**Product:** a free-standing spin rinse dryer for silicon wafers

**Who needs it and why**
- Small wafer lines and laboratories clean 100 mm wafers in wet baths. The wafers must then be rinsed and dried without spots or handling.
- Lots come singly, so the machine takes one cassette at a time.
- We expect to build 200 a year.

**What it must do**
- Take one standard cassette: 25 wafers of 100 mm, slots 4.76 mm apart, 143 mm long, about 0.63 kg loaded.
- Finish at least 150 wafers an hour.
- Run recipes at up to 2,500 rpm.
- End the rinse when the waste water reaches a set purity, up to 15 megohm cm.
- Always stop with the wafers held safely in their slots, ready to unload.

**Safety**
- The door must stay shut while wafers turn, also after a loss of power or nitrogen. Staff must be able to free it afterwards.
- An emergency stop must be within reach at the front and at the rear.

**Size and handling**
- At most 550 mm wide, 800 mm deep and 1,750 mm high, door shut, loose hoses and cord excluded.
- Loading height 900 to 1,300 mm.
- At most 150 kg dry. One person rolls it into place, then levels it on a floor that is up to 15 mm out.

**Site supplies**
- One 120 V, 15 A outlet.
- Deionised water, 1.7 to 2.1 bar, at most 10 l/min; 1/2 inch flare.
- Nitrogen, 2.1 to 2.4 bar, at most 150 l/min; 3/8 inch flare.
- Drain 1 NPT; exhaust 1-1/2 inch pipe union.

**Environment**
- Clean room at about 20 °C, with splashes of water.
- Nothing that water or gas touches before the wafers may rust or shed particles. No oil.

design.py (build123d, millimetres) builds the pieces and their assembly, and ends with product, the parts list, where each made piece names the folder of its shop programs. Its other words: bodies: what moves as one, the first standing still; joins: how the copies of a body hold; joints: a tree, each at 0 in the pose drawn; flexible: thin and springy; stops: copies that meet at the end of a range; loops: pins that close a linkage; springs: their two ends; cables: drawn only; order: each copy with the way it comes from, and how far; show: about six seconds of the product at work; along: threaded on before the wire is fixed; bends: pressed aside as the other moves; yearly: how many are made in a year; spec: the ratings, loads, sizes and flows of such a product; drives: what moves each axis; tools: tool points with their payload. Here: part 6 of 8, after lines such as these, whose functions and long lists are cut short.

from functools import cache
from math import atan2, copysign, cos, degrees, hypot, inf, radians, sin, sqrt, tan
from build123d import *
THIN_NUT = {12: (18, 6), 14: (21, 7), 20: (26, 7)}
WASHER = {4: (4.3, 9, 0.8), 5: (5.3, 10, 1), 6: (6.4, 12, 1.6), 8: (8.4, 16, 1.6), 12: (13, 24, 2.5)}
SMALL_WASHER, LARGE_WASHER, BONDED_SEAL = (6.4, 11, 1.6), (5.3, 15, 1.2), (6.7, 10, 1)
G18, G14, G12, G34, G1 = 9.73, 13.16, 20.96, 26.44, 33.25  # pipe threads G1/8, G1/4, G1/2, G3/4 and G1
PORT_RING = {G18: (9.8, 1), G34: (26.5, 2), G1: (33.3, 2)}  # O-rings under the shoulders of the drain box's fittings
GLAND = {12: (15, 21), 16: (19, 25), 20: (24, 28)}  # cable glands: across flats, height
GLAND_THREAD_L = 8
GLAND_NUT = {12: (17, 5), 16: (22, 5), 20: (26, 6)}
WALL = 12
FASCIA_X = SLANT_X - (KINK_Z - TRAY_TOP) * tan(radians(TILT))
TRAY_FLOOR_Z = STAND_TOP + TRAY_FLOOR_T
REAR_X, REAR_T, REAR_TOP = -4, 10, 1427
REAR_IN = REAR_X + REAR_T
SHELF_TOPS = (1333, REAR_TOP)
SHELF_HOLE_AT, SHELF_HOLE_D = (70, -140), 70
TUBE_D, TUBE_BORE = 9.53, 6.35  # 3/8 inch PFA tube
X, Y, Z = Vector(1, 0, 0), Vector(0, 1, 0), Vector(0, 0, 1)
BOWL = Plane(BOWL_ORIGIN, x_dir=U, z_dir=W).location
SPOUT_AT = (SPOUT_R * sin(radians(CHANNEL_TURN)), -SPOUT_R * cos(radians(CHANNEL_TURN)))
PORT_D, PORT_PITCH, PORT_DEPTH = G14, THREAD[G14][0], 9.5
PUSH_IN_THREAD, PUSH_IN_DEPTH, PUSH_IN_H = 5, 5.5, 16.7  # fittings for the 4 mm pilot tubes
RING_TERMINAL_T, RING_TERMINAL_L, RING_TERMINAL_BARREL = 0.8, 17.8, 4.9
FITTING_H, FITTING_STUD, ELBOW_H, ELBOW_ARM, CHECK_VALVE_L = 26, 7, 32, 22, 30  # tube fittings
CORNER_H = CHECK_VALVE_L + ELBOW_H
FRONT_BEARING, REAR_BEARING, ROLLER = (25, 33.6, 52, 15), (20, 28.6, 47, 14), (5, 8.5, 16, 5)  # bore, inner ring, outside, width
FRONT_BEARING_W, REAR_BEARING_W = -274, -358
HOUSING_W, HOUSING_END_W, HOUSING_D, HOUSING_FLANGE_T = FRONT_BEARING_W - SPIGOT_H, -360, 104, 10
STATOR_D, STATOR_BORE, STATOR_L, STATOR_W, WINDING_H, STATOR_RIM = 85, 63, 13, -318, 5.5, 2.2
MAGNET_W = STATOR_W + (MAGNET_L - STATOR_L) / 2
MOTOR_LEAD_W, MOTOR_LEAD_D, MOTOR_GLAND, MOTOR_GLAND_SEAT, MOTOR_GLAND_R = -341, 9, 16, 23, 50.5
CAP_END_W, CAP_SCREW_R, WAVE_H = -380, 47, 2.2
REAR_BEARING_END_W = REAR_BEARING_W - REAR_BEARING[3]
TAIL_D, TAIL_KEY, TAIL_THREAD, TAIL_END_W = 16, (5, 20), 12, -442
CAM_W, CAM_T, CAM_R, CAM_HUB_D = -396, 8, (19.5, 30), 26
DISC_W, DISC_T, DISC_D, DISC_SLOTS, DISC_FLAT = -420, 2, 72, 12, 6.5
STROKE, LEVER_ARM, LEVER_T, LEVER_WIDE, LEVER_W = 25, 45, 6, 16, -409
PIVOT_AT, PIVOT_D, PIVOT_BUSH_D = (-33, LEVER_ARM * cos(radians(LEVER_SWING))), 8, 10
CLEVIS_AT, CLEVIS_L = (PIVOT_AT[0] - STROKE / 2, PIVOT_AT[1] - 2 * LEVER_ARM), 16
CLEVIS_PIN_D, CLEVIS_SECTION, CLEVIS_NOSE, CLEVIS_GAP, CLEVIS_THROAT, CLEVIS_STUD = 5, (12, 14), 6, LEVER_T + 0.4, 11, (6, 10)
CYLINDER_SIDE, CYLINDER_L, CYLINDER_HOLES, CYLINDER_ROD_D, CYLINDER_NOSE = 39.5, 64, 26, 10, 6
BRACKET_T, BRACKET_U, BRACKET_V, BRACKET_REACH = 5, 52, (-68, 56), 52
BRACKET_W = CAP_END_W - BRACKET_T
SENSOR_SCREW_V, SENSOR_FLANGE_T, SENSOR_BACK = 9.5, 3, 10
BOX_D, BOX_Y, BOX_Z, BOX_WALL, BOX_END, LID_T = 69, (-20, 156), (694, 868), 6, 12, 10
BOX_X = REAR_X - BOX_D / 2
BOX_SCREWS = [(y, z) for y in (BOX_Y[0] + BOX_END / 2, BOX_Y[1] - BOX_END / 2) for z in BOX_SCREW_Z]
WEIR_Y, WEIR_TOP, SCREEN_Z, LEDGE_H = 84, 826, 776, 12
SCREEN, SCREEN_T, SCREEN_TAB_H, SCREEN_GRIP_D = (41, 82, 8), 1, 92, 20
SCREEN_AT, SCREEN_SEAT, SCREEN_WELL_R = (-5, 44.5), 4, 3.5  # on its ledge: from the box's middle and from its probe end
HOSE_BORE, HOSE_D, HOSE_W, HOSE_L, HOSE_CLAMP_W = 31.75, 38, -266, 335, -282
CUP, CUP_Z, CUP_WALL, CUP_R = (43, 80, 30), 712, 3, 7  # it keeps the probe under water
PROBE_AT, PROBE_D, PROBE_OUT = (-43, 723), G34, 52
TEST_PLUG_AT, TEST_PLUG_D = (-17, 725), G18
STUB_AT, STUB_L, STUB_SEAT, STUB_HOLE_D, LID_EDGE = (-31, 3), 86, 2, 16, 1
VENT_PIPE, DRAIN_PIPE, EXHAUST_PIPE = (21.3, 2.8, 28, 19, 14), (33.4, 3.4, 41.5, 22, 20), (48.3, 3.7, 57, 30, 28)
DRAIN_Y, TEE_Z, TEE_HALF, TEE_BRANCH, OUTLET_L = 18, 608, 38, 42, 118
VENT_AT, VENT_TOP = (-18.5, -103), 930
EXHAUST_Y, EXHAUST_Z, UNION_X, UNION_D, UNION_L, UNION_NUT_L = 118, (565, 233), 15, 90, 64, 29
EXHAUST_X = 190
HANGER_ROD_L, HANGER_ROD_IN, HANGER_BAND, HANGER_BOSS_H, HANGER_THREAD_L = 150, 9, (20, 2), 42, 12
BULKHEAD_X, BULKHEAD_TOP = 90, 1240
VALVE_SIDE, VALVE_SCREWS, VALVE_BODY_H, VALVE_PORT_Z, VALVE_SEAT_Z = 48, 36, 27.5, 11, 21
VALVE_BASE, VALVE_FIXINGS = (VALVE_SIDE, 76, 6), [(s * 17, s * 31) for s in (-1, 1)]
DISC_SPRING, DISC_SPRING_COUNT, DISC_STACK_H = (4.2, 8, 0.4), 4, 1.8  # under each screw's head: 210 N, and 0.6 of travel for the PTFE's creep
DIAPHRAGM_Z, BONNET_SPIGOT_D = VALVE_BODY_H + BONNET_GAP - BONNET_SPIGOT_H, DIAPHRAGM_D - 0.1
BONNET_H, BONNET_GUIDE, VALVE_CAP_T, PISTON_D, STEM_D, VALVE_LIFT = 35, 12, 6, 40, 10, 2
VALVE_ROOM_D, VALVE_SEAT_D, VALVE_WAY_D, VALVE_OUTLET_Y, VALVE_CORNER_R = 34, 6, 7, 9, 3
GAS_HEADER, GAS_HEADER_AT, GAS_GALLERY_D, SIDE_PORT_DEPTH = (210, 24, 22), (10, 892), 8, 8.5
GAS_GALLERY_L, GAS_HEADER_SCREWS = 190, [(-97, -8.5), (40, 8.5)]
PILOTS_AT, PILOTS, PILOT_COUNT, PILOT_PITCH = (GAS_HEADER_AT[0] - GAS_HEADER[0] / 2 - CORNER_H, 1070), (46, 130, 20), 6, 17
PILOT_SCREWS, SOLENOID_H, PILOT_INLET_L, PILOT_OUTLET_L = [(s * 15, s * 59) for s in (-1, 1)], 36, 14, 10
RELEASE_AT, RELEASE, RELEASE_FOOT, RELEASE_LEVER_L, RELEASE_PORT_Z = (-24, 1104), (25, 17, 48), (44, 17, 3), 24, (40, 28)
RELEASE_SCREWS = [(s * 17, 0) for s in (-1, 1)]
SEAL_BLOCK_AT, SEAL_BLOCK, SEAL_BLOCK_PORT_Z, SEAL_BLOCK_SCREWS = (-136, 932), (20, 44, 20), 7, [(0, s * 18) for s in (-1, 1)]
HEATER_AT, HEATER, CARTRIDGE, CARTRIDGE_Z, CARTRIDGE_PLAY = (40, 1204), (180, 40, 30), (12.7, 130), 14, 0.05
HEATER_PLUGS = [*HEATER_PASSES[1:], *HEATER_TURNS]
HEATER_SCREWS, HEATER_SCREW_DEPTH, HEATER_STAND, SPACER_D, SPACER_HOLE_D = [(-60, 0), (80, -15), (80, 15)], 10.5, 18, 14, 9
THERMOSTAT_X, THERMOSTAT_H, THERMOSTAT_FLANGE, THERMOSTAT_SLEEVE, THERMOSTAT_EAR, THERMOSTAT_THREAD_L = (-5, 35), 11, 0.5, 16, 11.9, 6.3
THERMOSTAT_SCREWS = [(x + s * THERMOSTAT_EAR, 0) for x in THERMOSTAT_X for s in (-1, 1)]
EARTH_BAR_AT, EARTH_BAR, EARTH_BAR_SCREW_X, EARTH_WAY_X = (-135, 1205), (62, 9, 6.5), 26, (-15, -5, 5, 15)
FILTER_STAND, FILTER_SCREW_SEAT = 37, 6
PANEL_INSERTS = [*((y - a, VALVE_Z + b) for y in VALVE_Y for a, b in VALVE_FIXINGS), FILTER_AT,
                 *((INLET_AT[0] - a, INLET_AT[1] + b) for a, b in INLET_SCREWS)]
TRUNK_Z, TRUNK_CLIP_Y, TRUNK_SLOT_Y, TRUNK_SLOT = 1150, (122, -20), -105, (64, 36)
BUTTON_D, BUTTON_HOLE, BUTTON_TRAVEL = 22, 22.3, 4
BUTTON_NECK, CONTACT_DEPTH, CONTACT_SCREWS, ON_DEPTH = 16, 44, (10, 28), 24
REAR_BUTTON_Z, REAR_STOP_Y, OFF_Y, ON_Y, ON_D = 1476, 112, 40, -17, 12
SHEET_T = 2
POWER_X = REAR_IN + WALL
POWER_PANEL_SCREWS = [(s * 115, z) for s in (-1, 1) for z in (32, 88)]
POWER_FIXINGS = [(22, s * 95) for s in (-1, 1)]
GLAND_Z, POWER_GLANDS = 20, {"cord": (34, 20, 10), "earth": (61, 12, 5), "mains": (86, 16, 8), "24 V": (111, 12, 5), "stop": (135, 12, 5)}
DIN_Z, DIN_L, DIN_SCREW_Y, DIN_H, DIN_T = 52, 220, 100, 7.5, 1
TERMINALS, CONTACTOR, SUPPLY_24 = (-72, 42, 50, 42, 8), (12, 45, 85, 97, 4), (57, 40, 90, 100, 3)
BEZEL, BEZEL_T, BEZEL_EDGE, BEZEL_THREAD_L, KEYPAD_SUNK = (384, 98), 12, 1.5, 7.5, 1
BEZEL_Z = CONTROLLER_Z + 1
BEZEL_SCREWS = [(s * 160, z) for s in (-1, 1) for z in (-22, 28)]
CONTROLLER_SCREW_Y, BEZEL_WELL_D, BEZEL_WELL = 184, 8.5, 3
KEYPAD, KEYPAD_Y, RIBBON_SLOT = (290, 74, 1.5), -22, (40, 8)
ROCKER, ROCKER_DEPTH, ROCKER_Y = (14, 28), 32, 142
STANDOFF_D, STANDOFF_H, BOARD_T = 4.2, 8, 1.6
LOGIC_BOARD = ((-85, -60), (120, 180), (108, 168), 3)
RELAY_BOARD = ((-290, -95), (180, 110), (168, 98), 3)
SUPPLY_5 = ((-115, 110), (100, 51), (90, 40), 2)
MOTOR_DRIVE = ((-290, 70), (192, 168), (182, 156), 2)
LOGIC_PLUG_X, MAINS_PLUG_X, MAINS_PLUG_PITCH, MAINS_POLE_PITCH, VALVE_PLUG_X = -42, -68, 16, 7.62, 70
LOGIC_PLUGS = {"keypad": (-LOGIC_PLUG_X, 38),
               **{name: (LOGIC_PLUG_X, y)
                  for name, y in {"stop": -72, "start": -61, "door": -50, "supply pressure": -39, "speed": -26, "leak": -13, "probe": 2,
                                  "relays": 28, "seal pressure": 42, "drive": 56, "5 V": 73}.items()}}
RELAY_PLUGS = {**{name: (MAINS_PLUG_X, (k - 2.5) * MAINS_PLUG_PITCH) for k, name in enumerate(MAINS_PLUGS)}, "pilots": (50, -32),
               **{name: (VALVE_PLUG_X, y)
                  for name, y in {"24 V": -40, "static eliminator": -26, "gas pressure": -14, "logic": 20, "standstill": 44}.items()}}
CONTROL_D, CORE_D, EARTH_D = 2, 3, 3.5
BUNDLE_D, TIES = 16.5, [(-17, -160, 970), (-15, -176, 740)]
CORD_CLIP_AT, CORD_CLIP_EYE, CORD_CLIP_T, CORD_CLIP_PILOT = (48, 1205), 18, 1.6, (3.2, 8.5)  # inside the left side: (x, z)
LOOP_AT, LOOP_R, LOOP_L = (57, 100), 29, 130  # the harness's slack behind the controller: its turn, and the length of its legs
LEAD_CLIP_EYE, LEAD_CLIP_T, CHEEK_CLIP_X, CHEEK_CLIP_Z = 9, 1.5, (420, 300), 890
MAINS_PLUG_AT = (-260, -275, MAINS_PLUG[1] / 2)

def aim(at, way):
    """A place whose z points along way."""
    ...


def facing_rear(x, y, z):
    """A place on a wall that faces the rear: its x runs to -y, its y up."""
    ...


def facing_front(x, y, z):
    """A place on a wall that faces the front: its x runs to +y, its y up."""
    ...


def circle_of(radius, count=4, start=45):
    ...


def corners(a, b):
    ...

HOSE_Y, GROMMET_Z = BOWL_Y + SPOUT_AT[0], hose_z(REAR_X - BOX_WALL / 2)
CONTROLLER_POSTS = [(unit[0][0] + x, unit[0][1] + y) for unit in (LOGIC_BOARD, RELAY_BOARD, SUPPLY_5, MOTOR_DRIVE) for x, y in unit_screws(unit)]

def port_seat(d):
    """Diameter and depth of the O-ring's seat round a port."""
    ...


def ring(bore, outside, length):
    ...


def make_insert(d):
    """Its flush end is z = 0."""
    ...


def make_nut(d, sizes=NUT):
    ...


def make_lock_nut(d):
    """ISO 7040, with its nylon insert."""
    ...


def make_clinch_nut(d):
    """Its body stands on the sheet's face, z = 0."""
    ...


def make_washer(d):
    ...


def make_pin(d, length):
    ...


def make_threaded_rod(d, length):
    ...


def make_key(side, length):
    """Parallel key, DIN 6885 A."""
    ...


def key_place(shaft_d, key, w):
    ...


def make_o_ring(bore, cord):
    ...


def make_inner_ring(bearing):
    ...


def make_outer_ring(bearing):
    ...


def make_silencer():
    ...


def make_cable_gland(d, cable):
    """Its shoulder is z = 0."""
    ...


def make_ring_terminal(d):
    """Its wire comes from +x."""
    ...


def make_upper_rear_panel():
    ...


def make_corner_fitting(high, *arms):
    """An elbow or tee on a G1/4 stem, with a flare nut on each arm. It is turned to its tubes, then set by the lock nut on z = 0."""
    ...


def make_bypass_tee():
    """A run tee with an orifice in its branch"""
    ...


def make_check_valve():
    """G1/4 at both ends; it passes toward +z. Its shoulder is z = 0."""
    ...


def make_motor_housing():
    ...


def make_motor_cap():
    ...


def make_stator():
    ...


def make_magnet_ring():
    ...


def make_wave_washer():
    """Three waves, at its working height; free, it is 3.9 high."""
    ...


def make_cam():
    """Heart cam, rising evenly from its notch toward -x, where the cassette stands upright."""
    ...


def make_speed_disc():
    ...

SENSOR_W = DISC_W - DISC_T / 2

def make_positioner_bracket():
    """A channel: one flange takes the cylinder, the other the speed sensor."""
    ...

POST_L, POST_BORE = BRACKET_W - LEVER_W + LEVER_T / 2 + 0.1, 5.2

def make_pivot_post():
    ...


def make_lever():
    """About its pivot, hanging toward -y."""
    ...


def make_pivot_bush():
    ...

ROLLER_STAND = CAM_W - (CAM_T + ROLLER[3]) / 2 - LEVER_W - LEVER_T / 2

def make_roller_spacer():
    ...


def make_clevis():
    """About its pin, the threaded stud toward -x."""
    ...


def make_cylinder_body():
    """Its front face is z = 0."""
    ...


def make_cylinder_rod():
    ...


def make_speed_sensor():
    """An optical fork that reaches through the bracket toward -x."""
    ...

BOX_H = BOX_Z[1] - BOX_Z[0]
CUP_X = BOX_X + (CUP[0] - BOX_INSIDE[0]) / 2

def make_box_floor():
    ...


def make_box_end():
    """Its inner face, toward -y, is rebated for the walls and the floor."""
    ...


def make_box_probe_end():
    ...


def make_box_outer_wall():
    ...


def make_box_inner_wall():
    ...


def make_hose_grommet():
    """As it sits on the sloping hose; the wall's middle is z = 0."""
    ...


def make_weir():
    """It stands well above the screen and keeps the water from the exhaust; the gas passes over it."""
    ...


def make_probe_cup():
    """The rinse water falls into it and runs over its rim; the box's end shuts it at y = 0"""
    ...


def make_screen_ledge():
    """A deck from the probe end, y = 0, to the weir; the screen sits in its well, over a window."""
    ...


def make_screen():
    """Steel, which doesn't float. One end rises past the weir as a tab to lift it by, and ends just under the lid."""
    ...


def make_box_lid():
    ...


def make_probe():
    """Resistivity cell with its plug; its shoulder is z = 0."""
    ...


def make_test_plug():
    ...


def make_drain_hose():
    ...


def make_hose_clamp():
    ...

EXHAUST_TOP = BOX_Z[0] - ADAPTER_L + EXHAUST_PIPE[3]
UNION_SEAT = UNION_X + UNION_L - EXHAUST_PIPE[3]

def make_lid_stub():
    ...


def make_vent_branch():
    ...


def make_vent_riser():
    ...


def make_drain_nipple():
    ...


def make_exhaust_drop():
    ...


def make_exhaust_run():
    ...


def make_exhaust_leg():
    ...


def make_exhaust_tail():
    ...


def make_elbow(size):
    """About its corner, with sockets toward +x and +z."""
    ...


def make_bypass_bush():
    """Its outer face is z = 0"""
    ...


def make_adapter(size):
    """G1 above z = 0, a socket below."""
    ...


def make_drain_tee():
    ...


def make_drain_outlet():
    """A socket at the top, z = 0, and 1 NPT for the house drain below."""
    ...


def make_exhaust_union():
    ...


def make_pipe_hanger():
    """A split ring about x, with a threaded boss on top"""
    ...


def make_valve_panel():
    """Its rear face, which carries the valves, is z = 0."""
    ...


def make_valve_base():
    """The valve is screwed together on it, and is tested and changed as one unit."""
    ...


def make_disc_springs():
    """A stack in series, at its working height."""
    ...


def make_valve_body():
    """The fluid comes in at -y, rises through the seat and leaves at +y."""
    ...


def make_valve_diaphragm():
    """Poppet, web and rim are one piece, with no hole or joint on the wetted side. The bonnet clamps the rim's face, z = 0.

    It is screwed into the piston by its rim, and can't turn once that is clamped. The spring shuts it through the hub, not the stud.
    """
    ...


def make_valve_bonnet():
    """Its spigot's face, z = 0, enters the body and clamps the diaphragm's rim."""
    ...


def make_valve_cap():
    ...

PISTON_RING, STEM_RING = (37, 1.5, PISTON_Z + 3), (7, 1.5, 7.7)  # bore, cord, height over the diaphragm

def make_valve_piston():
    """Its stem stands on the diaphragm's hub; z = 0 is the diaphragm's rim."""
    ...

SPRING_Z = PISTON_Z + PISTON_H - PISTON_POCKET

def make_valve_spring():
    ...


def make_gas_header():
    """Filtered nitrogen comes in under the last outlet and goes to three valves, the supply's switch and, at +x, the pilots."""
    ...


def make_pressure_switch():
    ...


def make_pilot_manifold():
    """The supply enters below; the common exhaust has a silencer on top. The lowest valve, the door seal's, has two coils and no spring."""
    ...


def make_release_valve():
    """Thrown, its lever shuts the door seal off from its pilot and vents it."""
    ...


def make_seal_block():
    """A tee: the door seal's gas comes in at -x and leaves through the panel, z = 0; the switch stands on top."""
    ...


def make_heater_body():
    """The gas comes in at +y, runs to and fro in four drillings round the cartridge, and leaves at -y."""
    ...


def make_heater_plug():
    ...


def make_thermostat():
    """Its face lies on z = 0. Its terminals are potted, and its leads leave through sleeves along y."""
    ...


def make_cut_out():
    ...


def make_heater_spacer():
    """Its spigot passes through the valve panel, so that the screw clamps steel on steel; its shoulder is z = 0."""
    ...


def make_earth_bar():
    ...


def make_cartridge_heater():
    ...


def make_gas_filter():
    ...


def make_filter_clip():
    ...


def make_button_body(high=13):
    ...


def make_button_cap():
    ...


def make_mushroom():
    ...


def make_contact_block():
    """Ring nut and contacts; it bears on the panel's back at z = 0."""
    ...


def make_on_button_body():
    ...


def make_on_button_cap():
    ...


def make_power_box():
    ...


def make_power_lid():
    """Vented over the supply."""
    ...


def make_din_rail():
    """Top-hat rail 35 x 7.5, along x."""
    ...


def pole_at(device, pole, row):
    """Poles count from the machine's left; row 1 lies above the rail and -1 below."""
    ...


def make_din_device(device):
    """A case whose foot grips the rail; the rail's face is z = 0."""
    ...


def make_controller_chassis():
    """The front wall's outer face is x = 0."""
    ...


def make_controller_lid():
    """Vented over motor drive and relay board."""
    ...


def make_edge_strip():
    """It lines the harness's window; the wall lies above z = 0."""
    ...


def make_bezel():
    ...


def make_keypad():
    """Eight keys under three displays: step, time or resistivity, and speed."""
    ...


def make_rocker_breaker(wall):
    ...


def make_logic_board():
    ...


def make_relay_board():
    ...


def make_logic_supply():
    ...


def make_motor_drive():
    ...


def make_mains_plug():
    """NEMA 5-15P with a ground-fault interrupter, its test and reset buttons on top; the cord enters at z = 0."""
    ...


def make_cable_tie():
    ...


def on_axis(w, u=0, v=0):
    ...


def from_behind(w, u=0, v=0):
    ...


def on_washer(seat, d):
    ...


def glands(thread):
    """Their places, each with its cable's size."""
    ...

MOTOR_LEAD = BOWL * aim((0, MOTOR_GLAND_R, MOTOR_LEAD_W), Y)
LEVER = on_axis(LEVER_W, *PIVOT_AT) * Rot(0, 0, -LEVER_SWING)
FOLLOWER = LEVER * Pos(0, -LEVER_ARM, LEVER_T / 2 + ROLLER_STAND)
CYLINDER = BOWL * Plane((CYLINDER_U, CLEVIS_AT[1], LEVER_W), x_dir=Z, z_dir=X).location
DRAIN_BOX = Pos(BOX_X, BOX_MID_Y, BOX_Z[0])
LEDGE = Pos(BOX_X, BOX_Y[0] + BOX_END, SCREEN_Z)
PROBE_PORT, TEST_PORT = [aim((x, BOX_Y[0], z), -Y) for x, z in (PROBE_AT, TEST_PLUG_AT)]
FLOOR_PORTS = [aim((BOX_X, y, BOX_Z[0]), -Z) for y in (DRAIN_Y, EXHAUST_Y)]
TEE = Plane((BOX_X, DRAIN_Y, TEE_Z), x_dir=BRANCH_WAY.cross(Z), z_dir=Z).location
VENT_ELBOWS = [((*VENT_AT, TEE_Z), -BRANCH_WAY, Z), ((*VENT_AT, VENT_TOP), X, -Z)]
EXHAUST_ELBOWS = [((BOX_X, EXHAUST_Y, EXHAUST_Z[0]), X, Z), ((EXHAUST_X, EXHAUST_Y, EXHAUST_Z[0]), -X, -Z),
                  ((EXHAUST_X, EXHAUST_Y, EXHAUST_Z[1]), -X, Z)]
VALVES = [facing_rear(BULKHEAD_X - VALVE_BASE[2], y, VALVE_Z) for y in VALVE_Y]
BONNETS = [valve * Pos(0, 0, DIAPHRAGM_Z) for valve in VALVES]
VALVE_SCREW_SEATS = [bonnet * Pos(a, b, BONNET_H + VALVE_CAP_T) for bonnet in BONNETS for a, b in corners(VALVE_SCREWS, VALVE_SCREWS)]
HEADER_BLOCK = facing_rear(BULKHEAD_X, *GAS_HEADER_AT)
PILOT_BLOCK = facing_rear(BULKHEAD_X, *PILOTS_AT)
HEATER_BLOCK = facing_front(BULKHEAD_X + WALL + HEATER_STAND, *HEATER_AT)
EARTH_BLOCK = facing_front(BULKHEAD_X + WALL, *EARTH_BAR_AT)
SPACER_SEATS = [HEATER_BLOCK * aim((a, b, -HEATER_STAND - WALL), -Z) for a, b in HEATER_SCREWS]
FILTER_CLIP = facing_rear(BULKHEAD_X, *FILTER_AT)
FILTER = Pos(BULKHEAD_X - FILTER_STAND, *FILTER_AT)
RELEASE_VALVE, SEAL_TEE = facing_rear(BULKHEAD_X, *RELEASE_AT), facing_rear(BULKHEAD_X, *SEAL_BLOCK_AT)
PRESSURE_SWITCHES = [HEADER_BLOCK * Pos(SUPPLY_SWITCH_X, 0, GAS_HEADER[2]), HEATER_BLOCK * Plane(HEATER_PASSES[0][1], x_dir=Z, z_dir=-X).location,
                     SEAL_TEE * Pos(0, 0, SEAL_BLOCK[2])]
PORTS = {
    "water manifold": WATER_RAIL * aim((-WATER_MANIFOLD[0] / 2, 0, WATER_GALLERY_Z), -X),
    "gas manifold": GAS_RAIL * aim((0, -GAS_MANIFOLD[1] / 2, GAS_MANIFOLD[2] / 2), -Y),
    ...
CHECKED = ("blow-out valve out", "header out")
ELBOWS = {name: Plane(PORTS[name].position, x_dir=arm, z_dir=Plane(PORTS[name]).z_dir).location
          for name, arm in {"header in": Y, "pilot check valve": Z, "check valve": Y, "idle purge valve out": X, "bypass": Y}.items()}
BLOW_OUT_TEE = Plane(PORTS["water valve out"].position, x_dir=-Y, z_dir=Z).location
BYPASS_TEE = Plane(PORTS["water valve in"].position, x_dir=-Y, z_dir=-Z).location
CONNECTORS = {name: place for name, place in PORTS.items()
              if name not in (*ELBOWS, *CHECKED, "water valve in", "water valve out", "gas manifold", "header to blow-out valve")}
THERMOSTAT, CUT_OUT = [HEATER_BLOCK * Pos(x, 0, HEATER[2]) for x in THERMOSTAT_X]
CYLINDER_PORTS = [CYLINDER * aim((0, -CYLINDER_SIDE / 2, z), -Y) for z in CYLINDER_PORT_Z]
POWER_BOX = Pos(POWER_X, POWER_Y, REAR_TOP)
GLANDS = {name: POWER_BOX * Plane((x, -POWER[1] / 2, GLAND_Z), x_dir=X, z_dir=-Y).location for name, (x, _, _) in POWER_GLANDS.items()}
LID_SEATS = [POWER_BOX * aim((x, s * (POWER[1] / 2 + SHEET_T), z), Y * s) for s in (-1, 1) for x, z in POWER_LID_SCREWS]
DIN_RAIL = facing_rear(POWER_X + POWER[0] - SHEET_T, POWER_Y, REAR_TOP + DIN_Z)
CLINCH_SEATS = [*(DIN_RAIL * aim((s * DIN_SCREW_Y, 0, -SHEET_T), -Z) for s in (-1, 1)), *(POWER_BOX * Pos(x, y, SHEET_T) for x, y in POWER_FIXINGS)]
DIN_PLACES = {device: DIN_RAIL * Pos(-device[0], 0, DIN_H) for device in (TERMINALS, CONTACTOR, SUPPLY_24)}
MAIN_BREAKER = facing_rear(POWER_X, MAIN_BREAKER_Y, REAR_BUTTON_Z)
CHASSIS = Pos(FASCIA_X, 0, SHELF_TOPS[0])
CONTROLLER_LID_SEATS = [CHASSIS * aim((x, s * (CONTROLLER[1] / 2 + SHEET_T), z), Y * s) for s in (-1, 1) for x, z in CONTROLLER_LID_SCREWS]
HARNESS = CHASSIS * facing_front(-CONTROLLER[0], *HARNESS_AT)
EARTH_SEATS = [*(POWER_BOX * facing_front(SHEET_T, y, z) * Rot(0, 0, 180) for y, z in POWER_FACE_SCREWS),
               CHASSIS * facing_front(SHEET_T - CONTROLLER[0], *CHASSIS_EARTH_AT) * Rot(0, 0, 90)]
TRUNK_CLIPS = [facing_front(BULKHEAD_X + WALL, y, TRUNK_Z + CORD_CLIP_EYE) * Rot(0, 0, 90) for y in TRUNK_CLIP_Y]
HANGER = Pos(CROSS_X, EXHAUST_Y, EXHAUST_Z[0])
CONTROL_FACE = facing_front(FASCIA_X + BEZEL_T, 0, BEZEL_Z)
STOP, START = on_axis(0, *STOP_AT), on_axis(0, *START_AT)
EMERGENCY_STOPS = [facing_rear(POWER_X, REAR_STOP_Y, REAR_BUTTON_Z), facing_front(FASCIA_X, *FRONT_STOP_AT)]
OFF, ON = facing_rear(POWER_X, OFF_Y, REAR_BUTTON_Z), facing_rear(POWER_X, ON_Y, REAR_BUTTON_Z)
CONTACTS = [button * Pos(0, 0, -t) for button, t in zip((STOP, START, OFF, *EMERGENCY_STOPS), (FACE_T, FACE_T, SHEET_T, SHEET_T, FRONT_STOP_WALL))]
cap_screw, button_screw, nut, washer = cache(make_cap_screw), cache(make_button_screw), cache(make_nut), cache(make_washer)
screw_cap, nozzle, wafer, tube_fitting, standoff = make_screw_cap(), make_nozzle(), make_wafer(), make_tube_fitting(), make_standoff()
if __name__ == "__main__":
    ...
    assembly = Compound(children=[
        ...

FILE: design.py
        from_behind(FRONT_BEARING_W) * make_inner_ring(FRONT_BEARING),  # Front bearing inner-1
        from_behind(FRONT_BEARING_W) * make_outer_ring(FRONT_BEARING),  # Front bearing outer-1
        from_behind(REAR_BEARING_W) * make_inner_ring(REAR_BEARING),  # Rear bearing inner-1
        from_behind(REAR_BEARING_W) * make_outer_ring(REAR_BEARING),  # Rear bearing outer-1
        from_behind(REAR_BEARING_END_W) * make_wave_washer(),  # Wave washer-1
        on_axis(HOUSING_W) * make_motor_housing(),  # Motor housing-1
        MOTOR_LEAD * make_cable_gland(MOTOR_GLAND, MOTOR_LEAD_D),  # Motor gland-1
        on_axis(STATOR_W) * make_stator(),  # Motor stator-1
        from_behind(MAGNET_W) * make_magnet_ring(),  # Motor magnet ring-1
        on_axis(HOUSING_END_W) * make_motor_cap(),  # Motor cap-1
        *[from_behind(BRACKET_W, u, v) * cap_screw(4, 35) for u, v in circle_of(CAP_SCREW_R)],  # Motor cap screw
        on_axis(CAM_W) * make_cam(),  # Heart cam-1
        BOWL * key_place(TAIL_D, TAIL_KEY, CAM_W) * make_key(*TAIL_KEY),  # Cam key-1
        on_axis(DISC_W - DISC_T) * make_speed_disc(),  # Speed disc-1
        from_behind(DISC_W - DISC_T) * make_washer(TAIL_THREAD),  # Tail washer-1
        from_behind(DISC_W - DISC_T - WASHER[TAIL_THREAD][2]) * make_lock_nut(TAIL_THREAD),  # Tail nut-1

        on_axis(CAP_END_W) * make_positioner_bracket(),  # Positioner bracket-1
        from_behind(BRACKET_W, *PIVOT_AT) * make_pivot_post(),  # Pivot post-1
        from_behind(BRACKET_W - POST_L, *PIVOT_AT) * make_washer(5),  # Pivot washer-1
        from_behind(BRACKET_W - POST_L - WASHER[5][2], *PIVOT_AT) * cap_screw(5, 35),  # Pivot screw-1
        LEVER * make_lever(),  # Positioner lever-1
        LEVER * Pos(0, 0, -LEVER_T / 2) * make_pivot_bush(),  # Pivot bush-1
        FOLLOWER * Pos(0, 0, -ROLLER_STAND) * make_roller_spacer(),  # Roller spacer-1
        FOLLOWER * make_inner_ring(ROLLER),  # Roller inner-1
        FOLLOWER * make_outer_ring(ROLLER),  # Roller outer-1
        FOLLOWER * Pos(0, 0, ROLLER[3]) * cap_screw(5, 16),  # Roller screw-1
        on_axis(LEVER_W, *CLEVIS_AT) * make_clevis(),  # Clevis-1
        on_axis(LEVER_W - CLEVIS_SECTION[1] / 2, *CLEVIS_AT) * make_pin(CLEVIS_PIN_D, CLEVIS_SECTION[1]),  # Clevis pin-1
        CYLINDER * make_cylinder_body(),  # Cylinder body-1
        CYLINDER * make_cylinder_rod(),  # Cylinder rod-1
        CYLINDER_PORTS[0] * make_silencer(),  # Cylinder silencer-1
        *[CYLINDER * Pos(a, b, BRACKET_T) * cap_screw(5, 12) for a, b in corners(CYLINDER_HOLES, CYLINDER_HOLES)],  # Cylinder screw
        on_axis(SENSOR_W, BRACKET_U) * make_speed_sensor(),  # Speed sensor-1
        *[BOWL * aim((BRACKET_U + SENSOR_FLANGE_T, s * SENSOR_SCREW_V, SENSOR_W), X) * cap_screw(3, 8) for s in (-1, 1)],  # Sensor screw

        DRAIN_BOX * make_box_floor(),  # Drain box floor-1
        Pos(BOX_X, BOX_Y[0] + BOX_END / 2, BOX_Z[0]) * make_box_probe_end(),  # Drain box probe end-1
        Pos(BOX_X, BOX_Y[1] - BOX_END / 2, BOX_Z[0]) * make_box_end(),  # Drain box end-1
        DRAIN_BOX * Pos((BOX_WALL - BOX_D) / 2, 0) * make_box_outer_wall(),  # Drain box outer wall-1
        DRAIN_BOX * Pos((BOX_D - BOX_WALL) / 2, 0) * make_box_inner_wall(),  # Drain box inner wall-1
        Pos(BOX_X, WEIR_Y, BOX_Z[0]) * make_weir(),  # Weir-1
        Pos(CUP_X, BOX_Y[0] + BOX_END, CUP_Z) * make_probe_cup(),  # Probe cup-1
        facing_front(REAR_X - BOX_WALL / 2, HOSE_Y, GROMMET_Z) * make_hose_grommet(),  # Hose grommet-1
        LEDGE * make_screen_ledge(),  # Screen ledge-1
        LEDGE * Pos(*SCREEN_AT, -SCREEN[2]) * make_screen(),  # Chip screen-1
        DRAIN_BOX * Pos(0, 0, BOX_H) * make_box_lid(),  # Drain box lid-1
        Pos(*STUB_AT, BOX_Z[1] + STUB_SEAT) * make_lid_stub(),  # Lid stub-1
        *[facing_front(REAR_IN, y, z) * washer(4) for y, z in BOX_SCREWS],  # Drain box washer
        *[on_washer(facing_front(REAR_IN, y, z), 4) * cap_screw(4, 20) for y, z in BOX_SCREWS],  # Drain box screw
        PROBE_PORT * make_probe(),  # Resistivity probe-1
        PROBE_PORT * Pos(0, 0, -port_seat(PROBE_D)[1] / 2) * make_o_ring(*PORT_RING[PROBE_D]),  # Probe O-ring-1
        TEST_PORT * make_test_plug(),  # Test plug-1
        TEST_PORT * Pos(0, 0, -port_seat(TEST_PLUG_D)[1] / 2) * make_o_ring(*PORT_RING[TEST_PLUG_D]),  # Test plug O-ring-1
        *[place * Pos(0, 0, -port_seat(G1)[1] / 2) * make_o_ring(*PORT_RING[G1]) for place in FLOOR_PORTS],  # Drain box O-ring
        from_behind(HOSE_W, *SPOUT_AT) * make_drain_hose(),  # Drain hose-1
        on_axis(HOSE_CLAMP_W, *SPOUT_AT) * make_hose_clamp(),  # Hose clamp-1
        Pos(BOX_X, DRAIN_Y, BOX_Z[0]) * make_adapter(DRAIN_PIPE),  # Drain adapter-1
        *[TEE * aim(Z * s * (TEE_HALF - DRAIN_PIPE[3]), Z * s) * make_drain_nipple() for s in (1, -1)],  # Drain nipple
        TEE * make_drain_tee(),  # Drain tee-1
        Pos(BOX_X, DRAIN_Y, TEE_Z - TEE_HALF - 1) * make_drain_outlet(),  # Drain outlet-1
        TEE * aim(Y * (TEE_BRANCH - VENT_PIPE[3]), Y) * make_vent_branch(),  # Vent branch-1
        *[Plane(at, x_dir=a, z_dir=b).location * make_elbow(VENT_PIPE) for at, a, b in VENT_ELBOWS],  # Vent elbow
        Pos(*VENT_AT, TEE_Z + VENT_PIPE[4]) * make_vent_riser(),  # Vent riser-1
        PORTS["bypass"] * make_bypass_bush(),  # Bypass bush-1
        Pos(BOX_X, EXHAUST_Y, BOX_Z[0]) * make_adapter(EXHAUST_PIPE),  # Exhaust adapter-1
        aim((BOX_X, EXHAUST_Y, EXHAUST_TOP), -Z) * make_exhaust_drop(),  # Exhaust drop-1
        *[Plane(at, x_dir=a, z_dir=b).location * make_elbow(EXHAUST_PIPE) for at, a, b in EXHAUST_ELBOWS],  # Exhaust elbow
        aim((BOX_X + EXHAUST_PIPE[4], EXHAUST_Y, EXHAUST_Z[0]), X) * make_exhaust_run(),  # Exhaust run-1
        Pos(EXHAUST_X, EXHAUST_Y, EXHAUST_Z[1] + EXHAUST_PIPE[4]) * make_exhaust_leg(),  # Exhaust leg-1
        aim((UNION_SEAT, EXHAUST_Y, EXHAUST_Z[1]), X) * make_exhaust_tail(),  # Exhaust tail-1
        aim((UNION_X, EXHAUST_Y, EXHAUST_Z[1]), X) * make_exhaust_union(),  # Exhaust union-1
        HANGER * make_pipe_hanger(),  # Pipe hanger-1
        HANGER * Pos(0, 0, HANGER_BOSS_H - HANGER_ROD_IN + HANGER_ROD_L) * make_threaded_rod(6, HANGER_ROD_L),  # Hanger rod-1
        HANGER * Pos(0, 0, HANGER_BOSS_H) * nut(6),  # Hanger nut-1

        facing_rear(BULKHEAD_X, 0, TRAY_FLOOR_Z) * make_valve_panel(),  # Valve panel-1
        *[facing_rear(BULKHEAD_X, y, z) * make_insert(4) for y, z in PANEL_INSERTS],  # Valve panel insert
        *[valve * Pos(0, 0, -VALVE_BASE[2]) * make_valve_base() for valve in VALVES],  # Valve base
        *[valve * Pos(a, b) * cap_screw(4, 12) for valve in VALVES for a, b in VALVE_FIXINGS],  # Valve base screw
        *[valve * make_valve_body() for valve in VALVES],  # Valve body

        *[valve * Pos(0, 0, DIAPHRAGM_Z) * make_valve_diaphragm() for valve in VALVES],  # Valve diaphragm
        *[bonnet * make_valve_bonnet() for bonnet in BONNETS],  # Valve bonnet
        *[bonnet * make_valve_piston() for bonnet in BONNETS],  # Valve piston
        *[bonnet * Pos(0, 0, PISTON_RING[2]) * make_o_ring(*PISTON_RING[:2]) for bonnet in BONNETS],  # Piston O-ring
        *[bonnet * Pos(0, 0, STEM_RING[2]) * make_o_ring(*STEM_RING[:2]) for bonnet in BONNETS],  # Stem O-ring
        *[bonnet * Pos(0, 0, SPRING_Z) * make_valve_spring() for bonnet in BONNETS],  # Valve spring
        *[bonnet * Pos(0, 0, BONNET_H) * make_valve_cap() for bonnet in BONNETS],  # Valve cap
        *[seat * washer(4) for seat in VALVE_SCREW_SEATS],  # Valve washer
        *[on_washer(seat, 4) * make_disc_springs() for seat in VALVE_SCREW_SEATS],  # Valve disc springs
        *[on_washer(seat, 4) * Pos(0, 0, DISC_STACK_H) * cap_screw(4, 75) for seat in VALVE_SCREW_SEATS],  # Valve screw
        BLOW_OUT_TEE * make_corner_fitting(CORNER_H, X, Y),  # Blow-out tee-1
        BYPASS_TEE * make_bypass_tee(),  # Bypass tee-1
        *[PORTS[name] * make_check_valve() for name in CHECKED],  # Check valve
        HEADER_BLOCK * make_gas_header(),  # Gas header-1
        *[HEADER_BLOCK * Pos(a, b, GAS_HEADER[2]) * cap_screw(3, 30) for a, b in GAS_HEADER_SCREWS],  # Gas header screw
        *[place * make_pressure_switch() for place in PRESSURE_SWITCHES],  # Pressure switch
        PILOT_BLOCK * make_pilot_manifold(),  # Pilot valves-1
        *[PILOT_BLOCK * Pos(a, b, PILOTS[2]) * cap_screw(4, 30) for a, b in PILOT_SCREWS],  # Pilot screw
        RELEASE_VALVE * make_release_valve(),  # Door release valve-1
        *[RELEASE_VALVE * Pos(a, b, RELEASE_FOOT[2]) * cap_screw(3, 12) for a, b in RELEASE_SCREWS],  # Release valve screw
        SEAL_TEE * make_seal_block(),  # Seal gas block-1
        *[SEAL_TEE * Pos(a, b, SEAL_BLOCK[2]) * cap_screw(3, 30) for a, b in SEAL_BLOCK_SCREWS],  # Gas block screw
        HEATER_BLOCK * make_heater_body(),  # Gas heater body-1
        *[HEATER_BLOCK * aim(mouth, way) * make_heater_plug() for _, mouth, way in HEATER_PLUGS],  # Drilling plug
        HEATER_BLOCK * aim((HEATER[0] / 2, 0, CARTRIDGE_Z), X) * make_cartridge_heater(),  # Cartridge heater-1
        THERMOSTAT * make_thermostat(),  # Heater thermostat-1
        CUT_OUT * make_cut_out(),  # Heater cut-out-1
        *[HEATER_BLOCK * Pos(a, b, HEATER[2] + THERMOSTAT_FLANGE) * button_screw(3, 6) for a, b in THERMOSTAT_SCREWS],  # Cut-out screw
        *[HEATER_BLOCK * Pos(a, b, -HEATER_STAND) * make_heater_spacer() for a, b in HEATER_SCREWS],  # Heater spacer
        *[seat * ring(*LARGE_WASHER) for seat in SPACER_SEATS],  # Spacer washer
        *[seat * Pos(0, 0, LARGE_WASHER[2]) * cap_screw(5, 40) for seat in SPACER_SEATS],  # Heater screw
        EARTH_BLOCK * make_earth_bar(),  # Earth bar-1
        *[EARTH_BLOCK * Pos(s * EARTH_BAR_SCREW_X, 0, EARTH_BAR[2]) * button_screw(4, 16) for s in (-1, 1)],  # Earth bar screw
        FILTER * make_gas_filter(),  # Gas filter-1
        FILTER_CLIP * make_filter_clip(),  # Filter clip-1
        FILTER_CLIP * Pos(0, 0, FILTER_SCREW_SEAT) * button_screw(4, 12),  # Filter clip screw-1

        STOP * make_button_body(),  # Stop button body-1
        STOP * make_button_cap(),  # Stop button cap-1
        START * make_button_body(),  # Start button body-1
        START * make_button_cap(),  # Start button cap-1
        OFF * make_button_body(17),  # Off button body-1
        OFF * make_button_cap(),  # Off button cap-1
        *[stop * make_button_body() for stop in EMERGENCY_STOPS],  # Emergency stop body
        *[stop * make_mushroom() for stop in EMERGENCY_STOPS],  # Emergency stop head
        *[place * make_contact_block() for place in CONTACTS],  # Contact block
        ON * make_on_button_body(),  # On button body-1
        ON * make_on_button_cap(),  # On button cap-1
        ON * aim((0, 0, -SHEET_T), -Z) * make_nut(ON_D, THIN_NUT),  # On button nut-1

        POWER_BOX * make_power_box(),  # Power box-1
        *[seat * make_clinch_nut(4) for seat in CLINCH_SEATS],  # Power box nut
        *[seat * aim(Z * -2 * SHEET_T, -Z) * make_clinch_nut(3) for seat in LID_SEATS],  # Power lid nut
        POWER_BOX * make_power_lid(),  # Power box lid-1
        *[seat * button_screw(3, 6) for seat in LID_SEATS],  # Power lid screw
        facing_rear(POWER_X, 0, REAR_TOP) * make_upper_rear_panel(),  # Upper rear panel-1
        *[POWER_BOX * facing_front(SHEET_T, y, z) * button_screw(4, 10) for y, z in POWER_PANEL_SCREWS],  # Upper panel screw
        *[seat * aim(Z * -SHEET_T, -Z) * button_screw(4, 10) for seat in EARTH_SEATS],  # Earth screw
        *[seat * make_ring_terminal(4) for seat in EARTH_SEATS],  # Earth screw terminal
        *[seat * Pos(0, 0, RING_TERMINAL_T) * washer(4) for seat in EARTH_SEATS],  # Earth screw washer
        *[on_washer(seat * Pos(0, 0, RING_TERMINAL_T), 4) * nut(4) for seat in EARTH_SEATS],  # Earth screw nut
        *[place * make_cable_gland(20, cable) for place, cable in glands(20)],  # Cord gland
        *[place * aim(Z * -SHEET_T, -Z) * make_nut(20, GLAND_NUT) for place, _ in glands(20)],  # Cord gland nut
        *[place * make_cable_gland(16, cable) for place, cable in glands(16)],  # Harness gland
        *[place * aim(Z * -SHEET_T, -Z) * make_nut(16, GLAND_NUT) for place, _ in glands(16)],  # Harness gland nut
        *[place * make_cable_gland(12, cable) for place, cable in glands(12)],  # Small gland
        *[place * aim(Z * -SHEET_T, -Z) * make_nut(12, GLAND_NUT) for place, _ in glands(12)],  # Small gland nut
        *[POWER_BOX * aim((x, y, -WALL), -Z) * button_screw(4, 16) for x, y in POWER_FIXINGS],  # Power box screw
        DIN_RAIL * make_din_rail(),  # DIN rail-1
        *[DIN_RAIL * Pos(s * DIN_SCREW_Y, 0, DIN_T) * button_screw(4, 6) for s in (-1, 1)],  # DIN rail screw
        MAIN_BREAKER * make_rocker_breaker(SHEET_T),  # Main breaker-1
        DIN_PLACES[CONTACTOR] * make_din_device(CONTACTOR),  # Contactor-1
        DIN_PLACES[SUPPLY_24] * make_din_device(SUPPLY_24),  # Control supply-1
        DIN_PLACES[TERMINALS] * make_din_device(TERMINALS),  # Terminal blocks-1
        facing_rear(*MAINS_PLUG_AT) * make_mains_plug(),  # Mains plug-1
        *[Pos(tie) * make_cable_tie() for tie in TIES],  # Cable tie

        CHASSIS * make_controller_chassis(),  # Controller chassis-1
        *[seat * aim(Z * -2 * SHEET_T, -Z) * make_clinch_nut(3) for seat in CONTROLLER_LID_SEATS],  # Controller lid nut
        CHASSIS * make_controller_lid(),  # Controller lid-1
        *[seat * button_screw(3, 6) for seat in CONTROLLER_LID_SEATS],  # Controller lid screw
        HARNESS * make_edge_strip(),  # Edge strip-1
        CONTROL_FACE * Pos(0, 0, -BEZEL_T) * make_bezel(),  # Bezel-1
        *[facing_rear(FASCIA_X - SHEET_T, y, BEZEL_Z + z) * button_screw(3, 8) for y, z in BEZEL_SCREWS],  # Bezel screw
        CONTROL_FACE * Pos(KEYPAD_Y, 0, -KEYPAD_SUNK) * make_keypad(),  # Keypad-1
        CONTROL_FACE * Pos(ROCKER_Y, 0) * make_rocker_breaker(BEZEL_T),  # Rocker breaker-1
        *[CONTROL_FACE * Pos(s * CONTROLLER_SCREW_Y, 0, -BEZEL_T) * make_insert(4) for s in (-1, 1)],  # Fascia insert
        *[CONTROL_FACE * Pos(s * CONTROLLER_SCREW_Y, 0, -BEZEL_WELL) * button_screw(4, 16) for s in (-1, 1)],  # Controller screw
        *[CHASSIS * Pos(x, y) * standoff for x, y in CONTROLLER_POSTS],  # Standoff
        CHASSIS * Pos(*LOGIC_BOARD[0], STANDOFF_H) * make_logic_board(),  # Logic board-1
        CHASSIS * Pos(*RELAY_BOARD[0], STANDOFF_H) * make_relay_board(),  # Relay board-1
        CHASSIS * Pos(*SUPPLY_5[0], STANDOFF_H) * make_logic_supply(),  # Logic supply-1
        CHASSIS * Pos(*MOTOR_DRIVE[0], STANDOFF_H) * make_motor_drive(),  # Motor drive-1
        *[CHASSIS * Pos(x, y, STANDOFF_H + BOARD_T) * button_screw(3, 6) for x, y in CONTROLLER_POSTS],  # Board screw
    ])


# Materials and finishes
WHITE_PP = ("PP", "#dfe1e6 plastic")
POLISHED, BRUSHED = ("stainless steel 316L", "polished stainless steel"), ("stainless steel 316L", "brushed stainless steel")
STAINLESS = ("stainless steel 304", "stainless steel")
ALUMINIUM, BLACK_SHEET, SHEET = ("aluminium 6061-T6", "aluminium"), ("aluminium 5052-H32", "black paint"), ("aluminium 5052-H32", "aluminium")
PVDF, PTFE, PFA = ("PVDF", "#e8e4d8 plastic"), ("PTFE", "white plastic"), ("PFA", "#e4e4e0 plastic")
WHITE_PVC, IVORY_PVC, GREY_PVC = ("PVC", "#e6e6e2 plastic"), ("PVC", "#e6e0c8 plastic"), ("PVC", "#6c6e72 plastic")
SILICONE, FKM = ("silicone", "#b5482f rubber"), ("rubber FKM", "black rubber")
BLACK, GREY, WHITE, RED, GREEN = [("PA6", f"{colour} plastic") for colour in ("black", "#8a8c90", "white", "#a01c1c", "#1d4a35")]
ZINC, STEEL, BOARD = ("steel DC01", "zinc steel"), ("steel C45", "steel"), ("FR4", "green plastic")
NICKEL, TINNED, SPRING_STEEL = ("brass C360", "nickel"), ("copper", "tin"), ("stainless spring steel 301", "stainless steel")


def made(rows):
    return {name: {"folder": name.lower().replace(" ", "_"), "material": material, "finish": finish} for (material, finish), names in rows
            for name in names}


def bought(what, stuff, grams, *threads, **more):
    return {"bought": what, "material": stuff[0], "finish": stuff[1], "grams": grams, **({"threads": list(threads)} if threads else {}), **more}


def standard(rows):
    return {name: {"bought": what, "finish": "stainless steel"} for what, names in rows.items() for name in names}


def male(d, pitch, start, end, at=(0, 0)):
    return {"male": True, "d": d, "pitch": pitch, "from": [*at, start], "to": [*at, end]}


def female(d, pitch, start, end, at=(0, 0)):
    return {**male(d, pitch, start, end, at), "male": False}


def xyz(point):
    return [round(c, 5) for c in Vector(point)]


def spot(place, x=0, y=0, z=0):
    return xyz((place * Pos(x, y, z)).position)


def normal(place):
    return Plane(place).z_dir


def copies(name, last, first=1):
    return [f"{name}-{k}" for k in range(first, last + 1)]


def joined(how, one, *others):
    return [[other, one, how] for other in others]


def joint(name, kind, on, place, way=None, **more):
    return {"name": name, "type": kind, "on": on, "moves": name, "at": spot(place), "axis": xyz(normal(place) if way is None else way), **more}


def put(names, way=None, travel=40, **more):
    return {"put": [names] if isinstance(names, str) else names, **({} if way is None else {"from": xyz(way), "travel": travel}), **more}


def group(name, *steps):
    return {"group": name, "steps": list(steps)}


def fittings(*ports):
    return [put(f"{piece}-{list(places).index(port) + 1}", normal(PORTS[port]), 10)
            for port in ports for piece, places in (("Tube fitting", CONNECTORS), ("Tube elbow", ELBOWS)) if port in places]


def earthing(kind, k, way):
    return [put(f"Earth {kind} {piece}-{k}", way, 12) for piece in ("terminal", "washer", "nut")]


def flow(medium, bar, valve, inlet, outlet):
    return {"of": medium, "bar": bar, "in": inlet, "out": outlet, "open": {valve: VALVE_LIFT}, "shut": {valve: 0}, "bore": VALVE_SEAT_D - 1}


def line(d, finish, start, between, end):
    """A cable or tube; each end is a point and the way that leads away from what it serves."""
    points = [Vector(p) for p in (start[0], *between, end[0])]
    pulls = [(b - a) / (b - a).length ** 2 for a, b in zip(points, points[1:])]
    ways = [Vector(start[1]), *(a + b for a, b in zip(pulls, pulls[1:])), -Vector(end[1])]
    return {"d": d, "finish": finish, "through": [["frame", xyz(p), xyz(way.normalized())] for p, way in zip(points, ways)]}


def core(finish, start, between, end):
    return line({CONTROL: CONTROL_D, EARTH: EARTH_D}.get(finish, CORE_D), finish, start, between, end)


def end_on(place, z=0, x=0, y=0):
    return spot(place, x, y, z), normal(place) * (-1 if z < 0 else 1)


def port(name):
    if name in ELBOWS:
        return spot(ELBOWS[name], ELBOW_ARM, 0, ELBOW_H), Plane(ELBOWS[name]).x_dir
    return end_on(PORTS[name], FITTING_H)


def terminal(device, pole, row):
    x, y, z = pole_at(device, pole, row)
    return end_on(DIN_PLACES[device], z, x, y)


def rail_wire(finish, row, lane, *poles):
    """A core between two poles of one row on the rail; it runs in its lane before the devices' shoulders."""
    a, b = (Vector(spot(DIN_PLACES[device], pole_at(device, pole, row)[0], row * (32 + 4 * (lane % 3)), 88 + 8 * (lane // 3)))
            for device, pole in poles)
    start, end = (terminal(*pole, row) for pole in poles)
    return core(finish, start, [a + (b - a) * 0.25, a + (b - a) * 0.75], end)


def out_through(gland):
    _, high = GLAND[POWER_GLANDS[gland][1]]
    return [spot(GLANDS[gland], z=z) for z in (-GLAND_THREAD_L, 3 - GLAND_THREAD_L, high - 3, high)]


def from_gland(gland, finish, between, end):
    """A sheathed cable that leaves the power box; its sheath ends just inside the gland."""
    start, *through = out_through(gland)
    return line(POWER_GLANDS[gland][2], finish, (start, -Y), [*through, *between], end)


def cores(gland, *ends):
    """From a sheath's end to the terminal blocks; each end is a colour and a block."""
    return [core(finish, (spot(GLANDS[gland], x, y, -GLAND_THREAD_L), Y), [], terminal(TERMINALS, pole, -1))
            for (finish, pole), (x, y) in zip(ends, circle_of(POWER_GLANDS[gland][2] / 5, len(ends), 90))]


def barrel(seat):
    """Of the ring terminal on that seat."""
    return spot(seat, RING_TERMINAL_L, 0, RING_TERMINAL_BARREL / 2), Plane(seat).x_dir


def earth_way(k, row):
    return spot(EARTH_BLOCK, EARTH_WAY_X[k], row * EARTH_BAR[1] / 2, EARTH_BAR[2] / 2), Z * row


def inside(place, *points):
    return [spot(place, *point) for point in points]


def contact(k, row=1):
    return end_on(CONTACTS[k], -CONTACT_DEPTH, CONTACT_SCREWS[0] / 2, row * CONTACT_SCREWS[1] / 2)


def on_unit(unit, x, y, z=BOARD_T):
    return end_on(CHASSIS * Pos(*unit[0], STANDOFF_H), z, x, y)


def logic_plug(name):
    return on_unit(LOGIC_BOARD, *LOGIC_PLUGS[name])


def relay_plug(name):
    return on_unit(RELAY_BOARD, *RELAY_PLUGS[name])


def relay_pole(name, side):
    """Of a mains plug: 1 is live, -1 neutral."""
    return on_unit(RELAY_BOARD, MAINS_PLUG_X + side * MAINS_POLE_PITCH / 2, RELAY_PLUGS[name][1])


def drive_plug(x, z):
    """In the motor drive's side, toward the relay board."""
    return on_unit(MOTOR_DRIVE, x, -MOTOR_DRIVE[1][1] / 2, z)[0], -Y


def jumper(d, start, end, rise=20, finish="black rubber"):
    """A short lead that arches from one terminal to another."""
    a, b = (Vector(point) + Vector(way) * rise for point, way in (start, end))
    return line(d, finish, start, [a + (b - a) * 0.2, a + (b - a) * 0.8], end)


def pilot(k):
    return spot(PILOT_BLOCK, -PILOTS[0] / 2 - PILOT_OUTLET_L, (k - (PILOT_COUNT - 1) / 2) * PILOT_PITCH, VALVE_PORT_Z), Y


def tube(start, between, end):
    return line(TUBE_D, PFA[1], start, between, end)


def pilot_tube(start, between, fitting):
    return line(4, PFA[1], start, between, end_on(fitting, PUSH_IN_H))


def hooked(clips, side=0):
    """Through lead clips, along their x."""
    return [spot(clip, x, side, LEAD_CLIP_EYE / 2 + LEAD_CLIP_T) for clip in clips for x in (-5, 5)]


def trunk(k):
    """The way of one of five leads through the valve panel's clips and its slot."""
    a, b = circle_of(BUNDLE_D / 2 - 3, 5, 0)[k]
    held = [spot(clip, a - CORD_CLIP_EYE, y, BUNDLE_D / 2 + CORD_CLIP_T + b) for clip in TRUNK_CLIPS for y in (-7, 7)]
    slot = Vector(BULKHEAD_X + WALL / 2 + 0.7 * b, TRUNK_SLOT_Y - 0.7 * b, TRUNK_Z + a)
    return [*held, slot + (7, 7, 0), slot + (-7, -7, 3)]


def disc_lead(disc, side):
    """Of the gas heater's thermostat or cut-out: 1 is the upper lead."""
    return spot(disc, 0, side * THERMOSTAT_SLEEVE, THERMOSTAT_H), Z * side


def switch_tabs(k):
    return spot(PRESSURE_SWITCHES[k], 6.4, 3, 37), Z


def breaker_pole(side, row):
    """Of the main breaker: side -1 is live and 1 neutral; row 1 is fed by the cord."""
    return end_on(MAIN_BREAKER, -ROCKER_DEPTH, 4 * side, 8 * row)


def cartridge_lead(side):
    return spot(HEATER_BLOCK, HEATER[0] / 2 + 16, 0, CARTRIDGE_Z + 3 * side), Y


def service_loop(across, z):
    """Slack that lets the controller draw right out with its leads plugged in."""
    r = LOOP_R + across
    half = [(r, -LOOP_L), (r, 15 - LOOP_L), (r, -10), *circle_of(r, 10, 0)[:3]]
    return [Vector(*LOOP_AT, z) + (s * x, y) for s in (-1, 1) for x, y in half[::-s]]


def to_controller(d, finish, start, between, lane, end):
    """A lead that rises through the lower shelf in its lane of the harness, loops, enters the controller and drops onto its plug."""
    across, up = 10 * (lane % 4 - 1.5), 9 * (lane // 4 - 1.5)
    entry, (x, y) = Vector(spot(HARNESS, 2 * across, up)), SHELF_HOLE_AT
    riser = [*((x - across, y - up, SHELF_TOPS[0] + z) for z in (-45, 5)), (x - across - 15, y + 48, entry.Z), *service_loop(across, entry.Z)]
    above = Vector(*end[0][:2], entry.Z)
    back = entry + X * 6 - above
    reaches = (45, 35) if back.length > 70 else (5 * d,)
    run = [above + back.normalized() * reach for reach in reaches if end[1] == Z]
    return line(d, finish, start, [*between, *riser, entry - X * 6, entry + X * 6, *run], end)


CASTOR = "swivel castor with side brake, 63 x 28 rubber, plate 62 x 62, 60 kg"
MOTOR = "frameless torque motor 85 x 13, bore 51, 1.4 N m, Hall sensors, 120 V drive, 375 W"
AIR_CYLINDER = "compact air cylinder 25 x 25, spring return, inside thread M6"
EMERGENCY_STOP = "emergency stop operator 22 mm, 40 mm head, twist release"
BUTTON_THREAD, FITTING_THREAD = male(BUTTON_D, 1.5, -BUTTON_NECK, 0), male(PORT_D, PORT_PITCH, 0, -FITTING_STUD)
BUTTONS = {"stop button": (STOP, "Stop button cap-1"), "start button": (START, "Start button cap-1"), "off button": (OFF, "Off button cap-1"),
           "rear emergency stop": (EMERGENCY_STOPS[0], "Emergency stop head-1"),
           "front emergency stop": (EMERGENCY_STOPS[1], "Emergency stop head-2")}
ROTOR_BARS = ["Right lower rail-1", "Left lower rail-1", "Right upper rail-1", "Left upper rail-1", *copies("Side rod", 2), "Retainer bar-1",
              "Balance rod-1"]
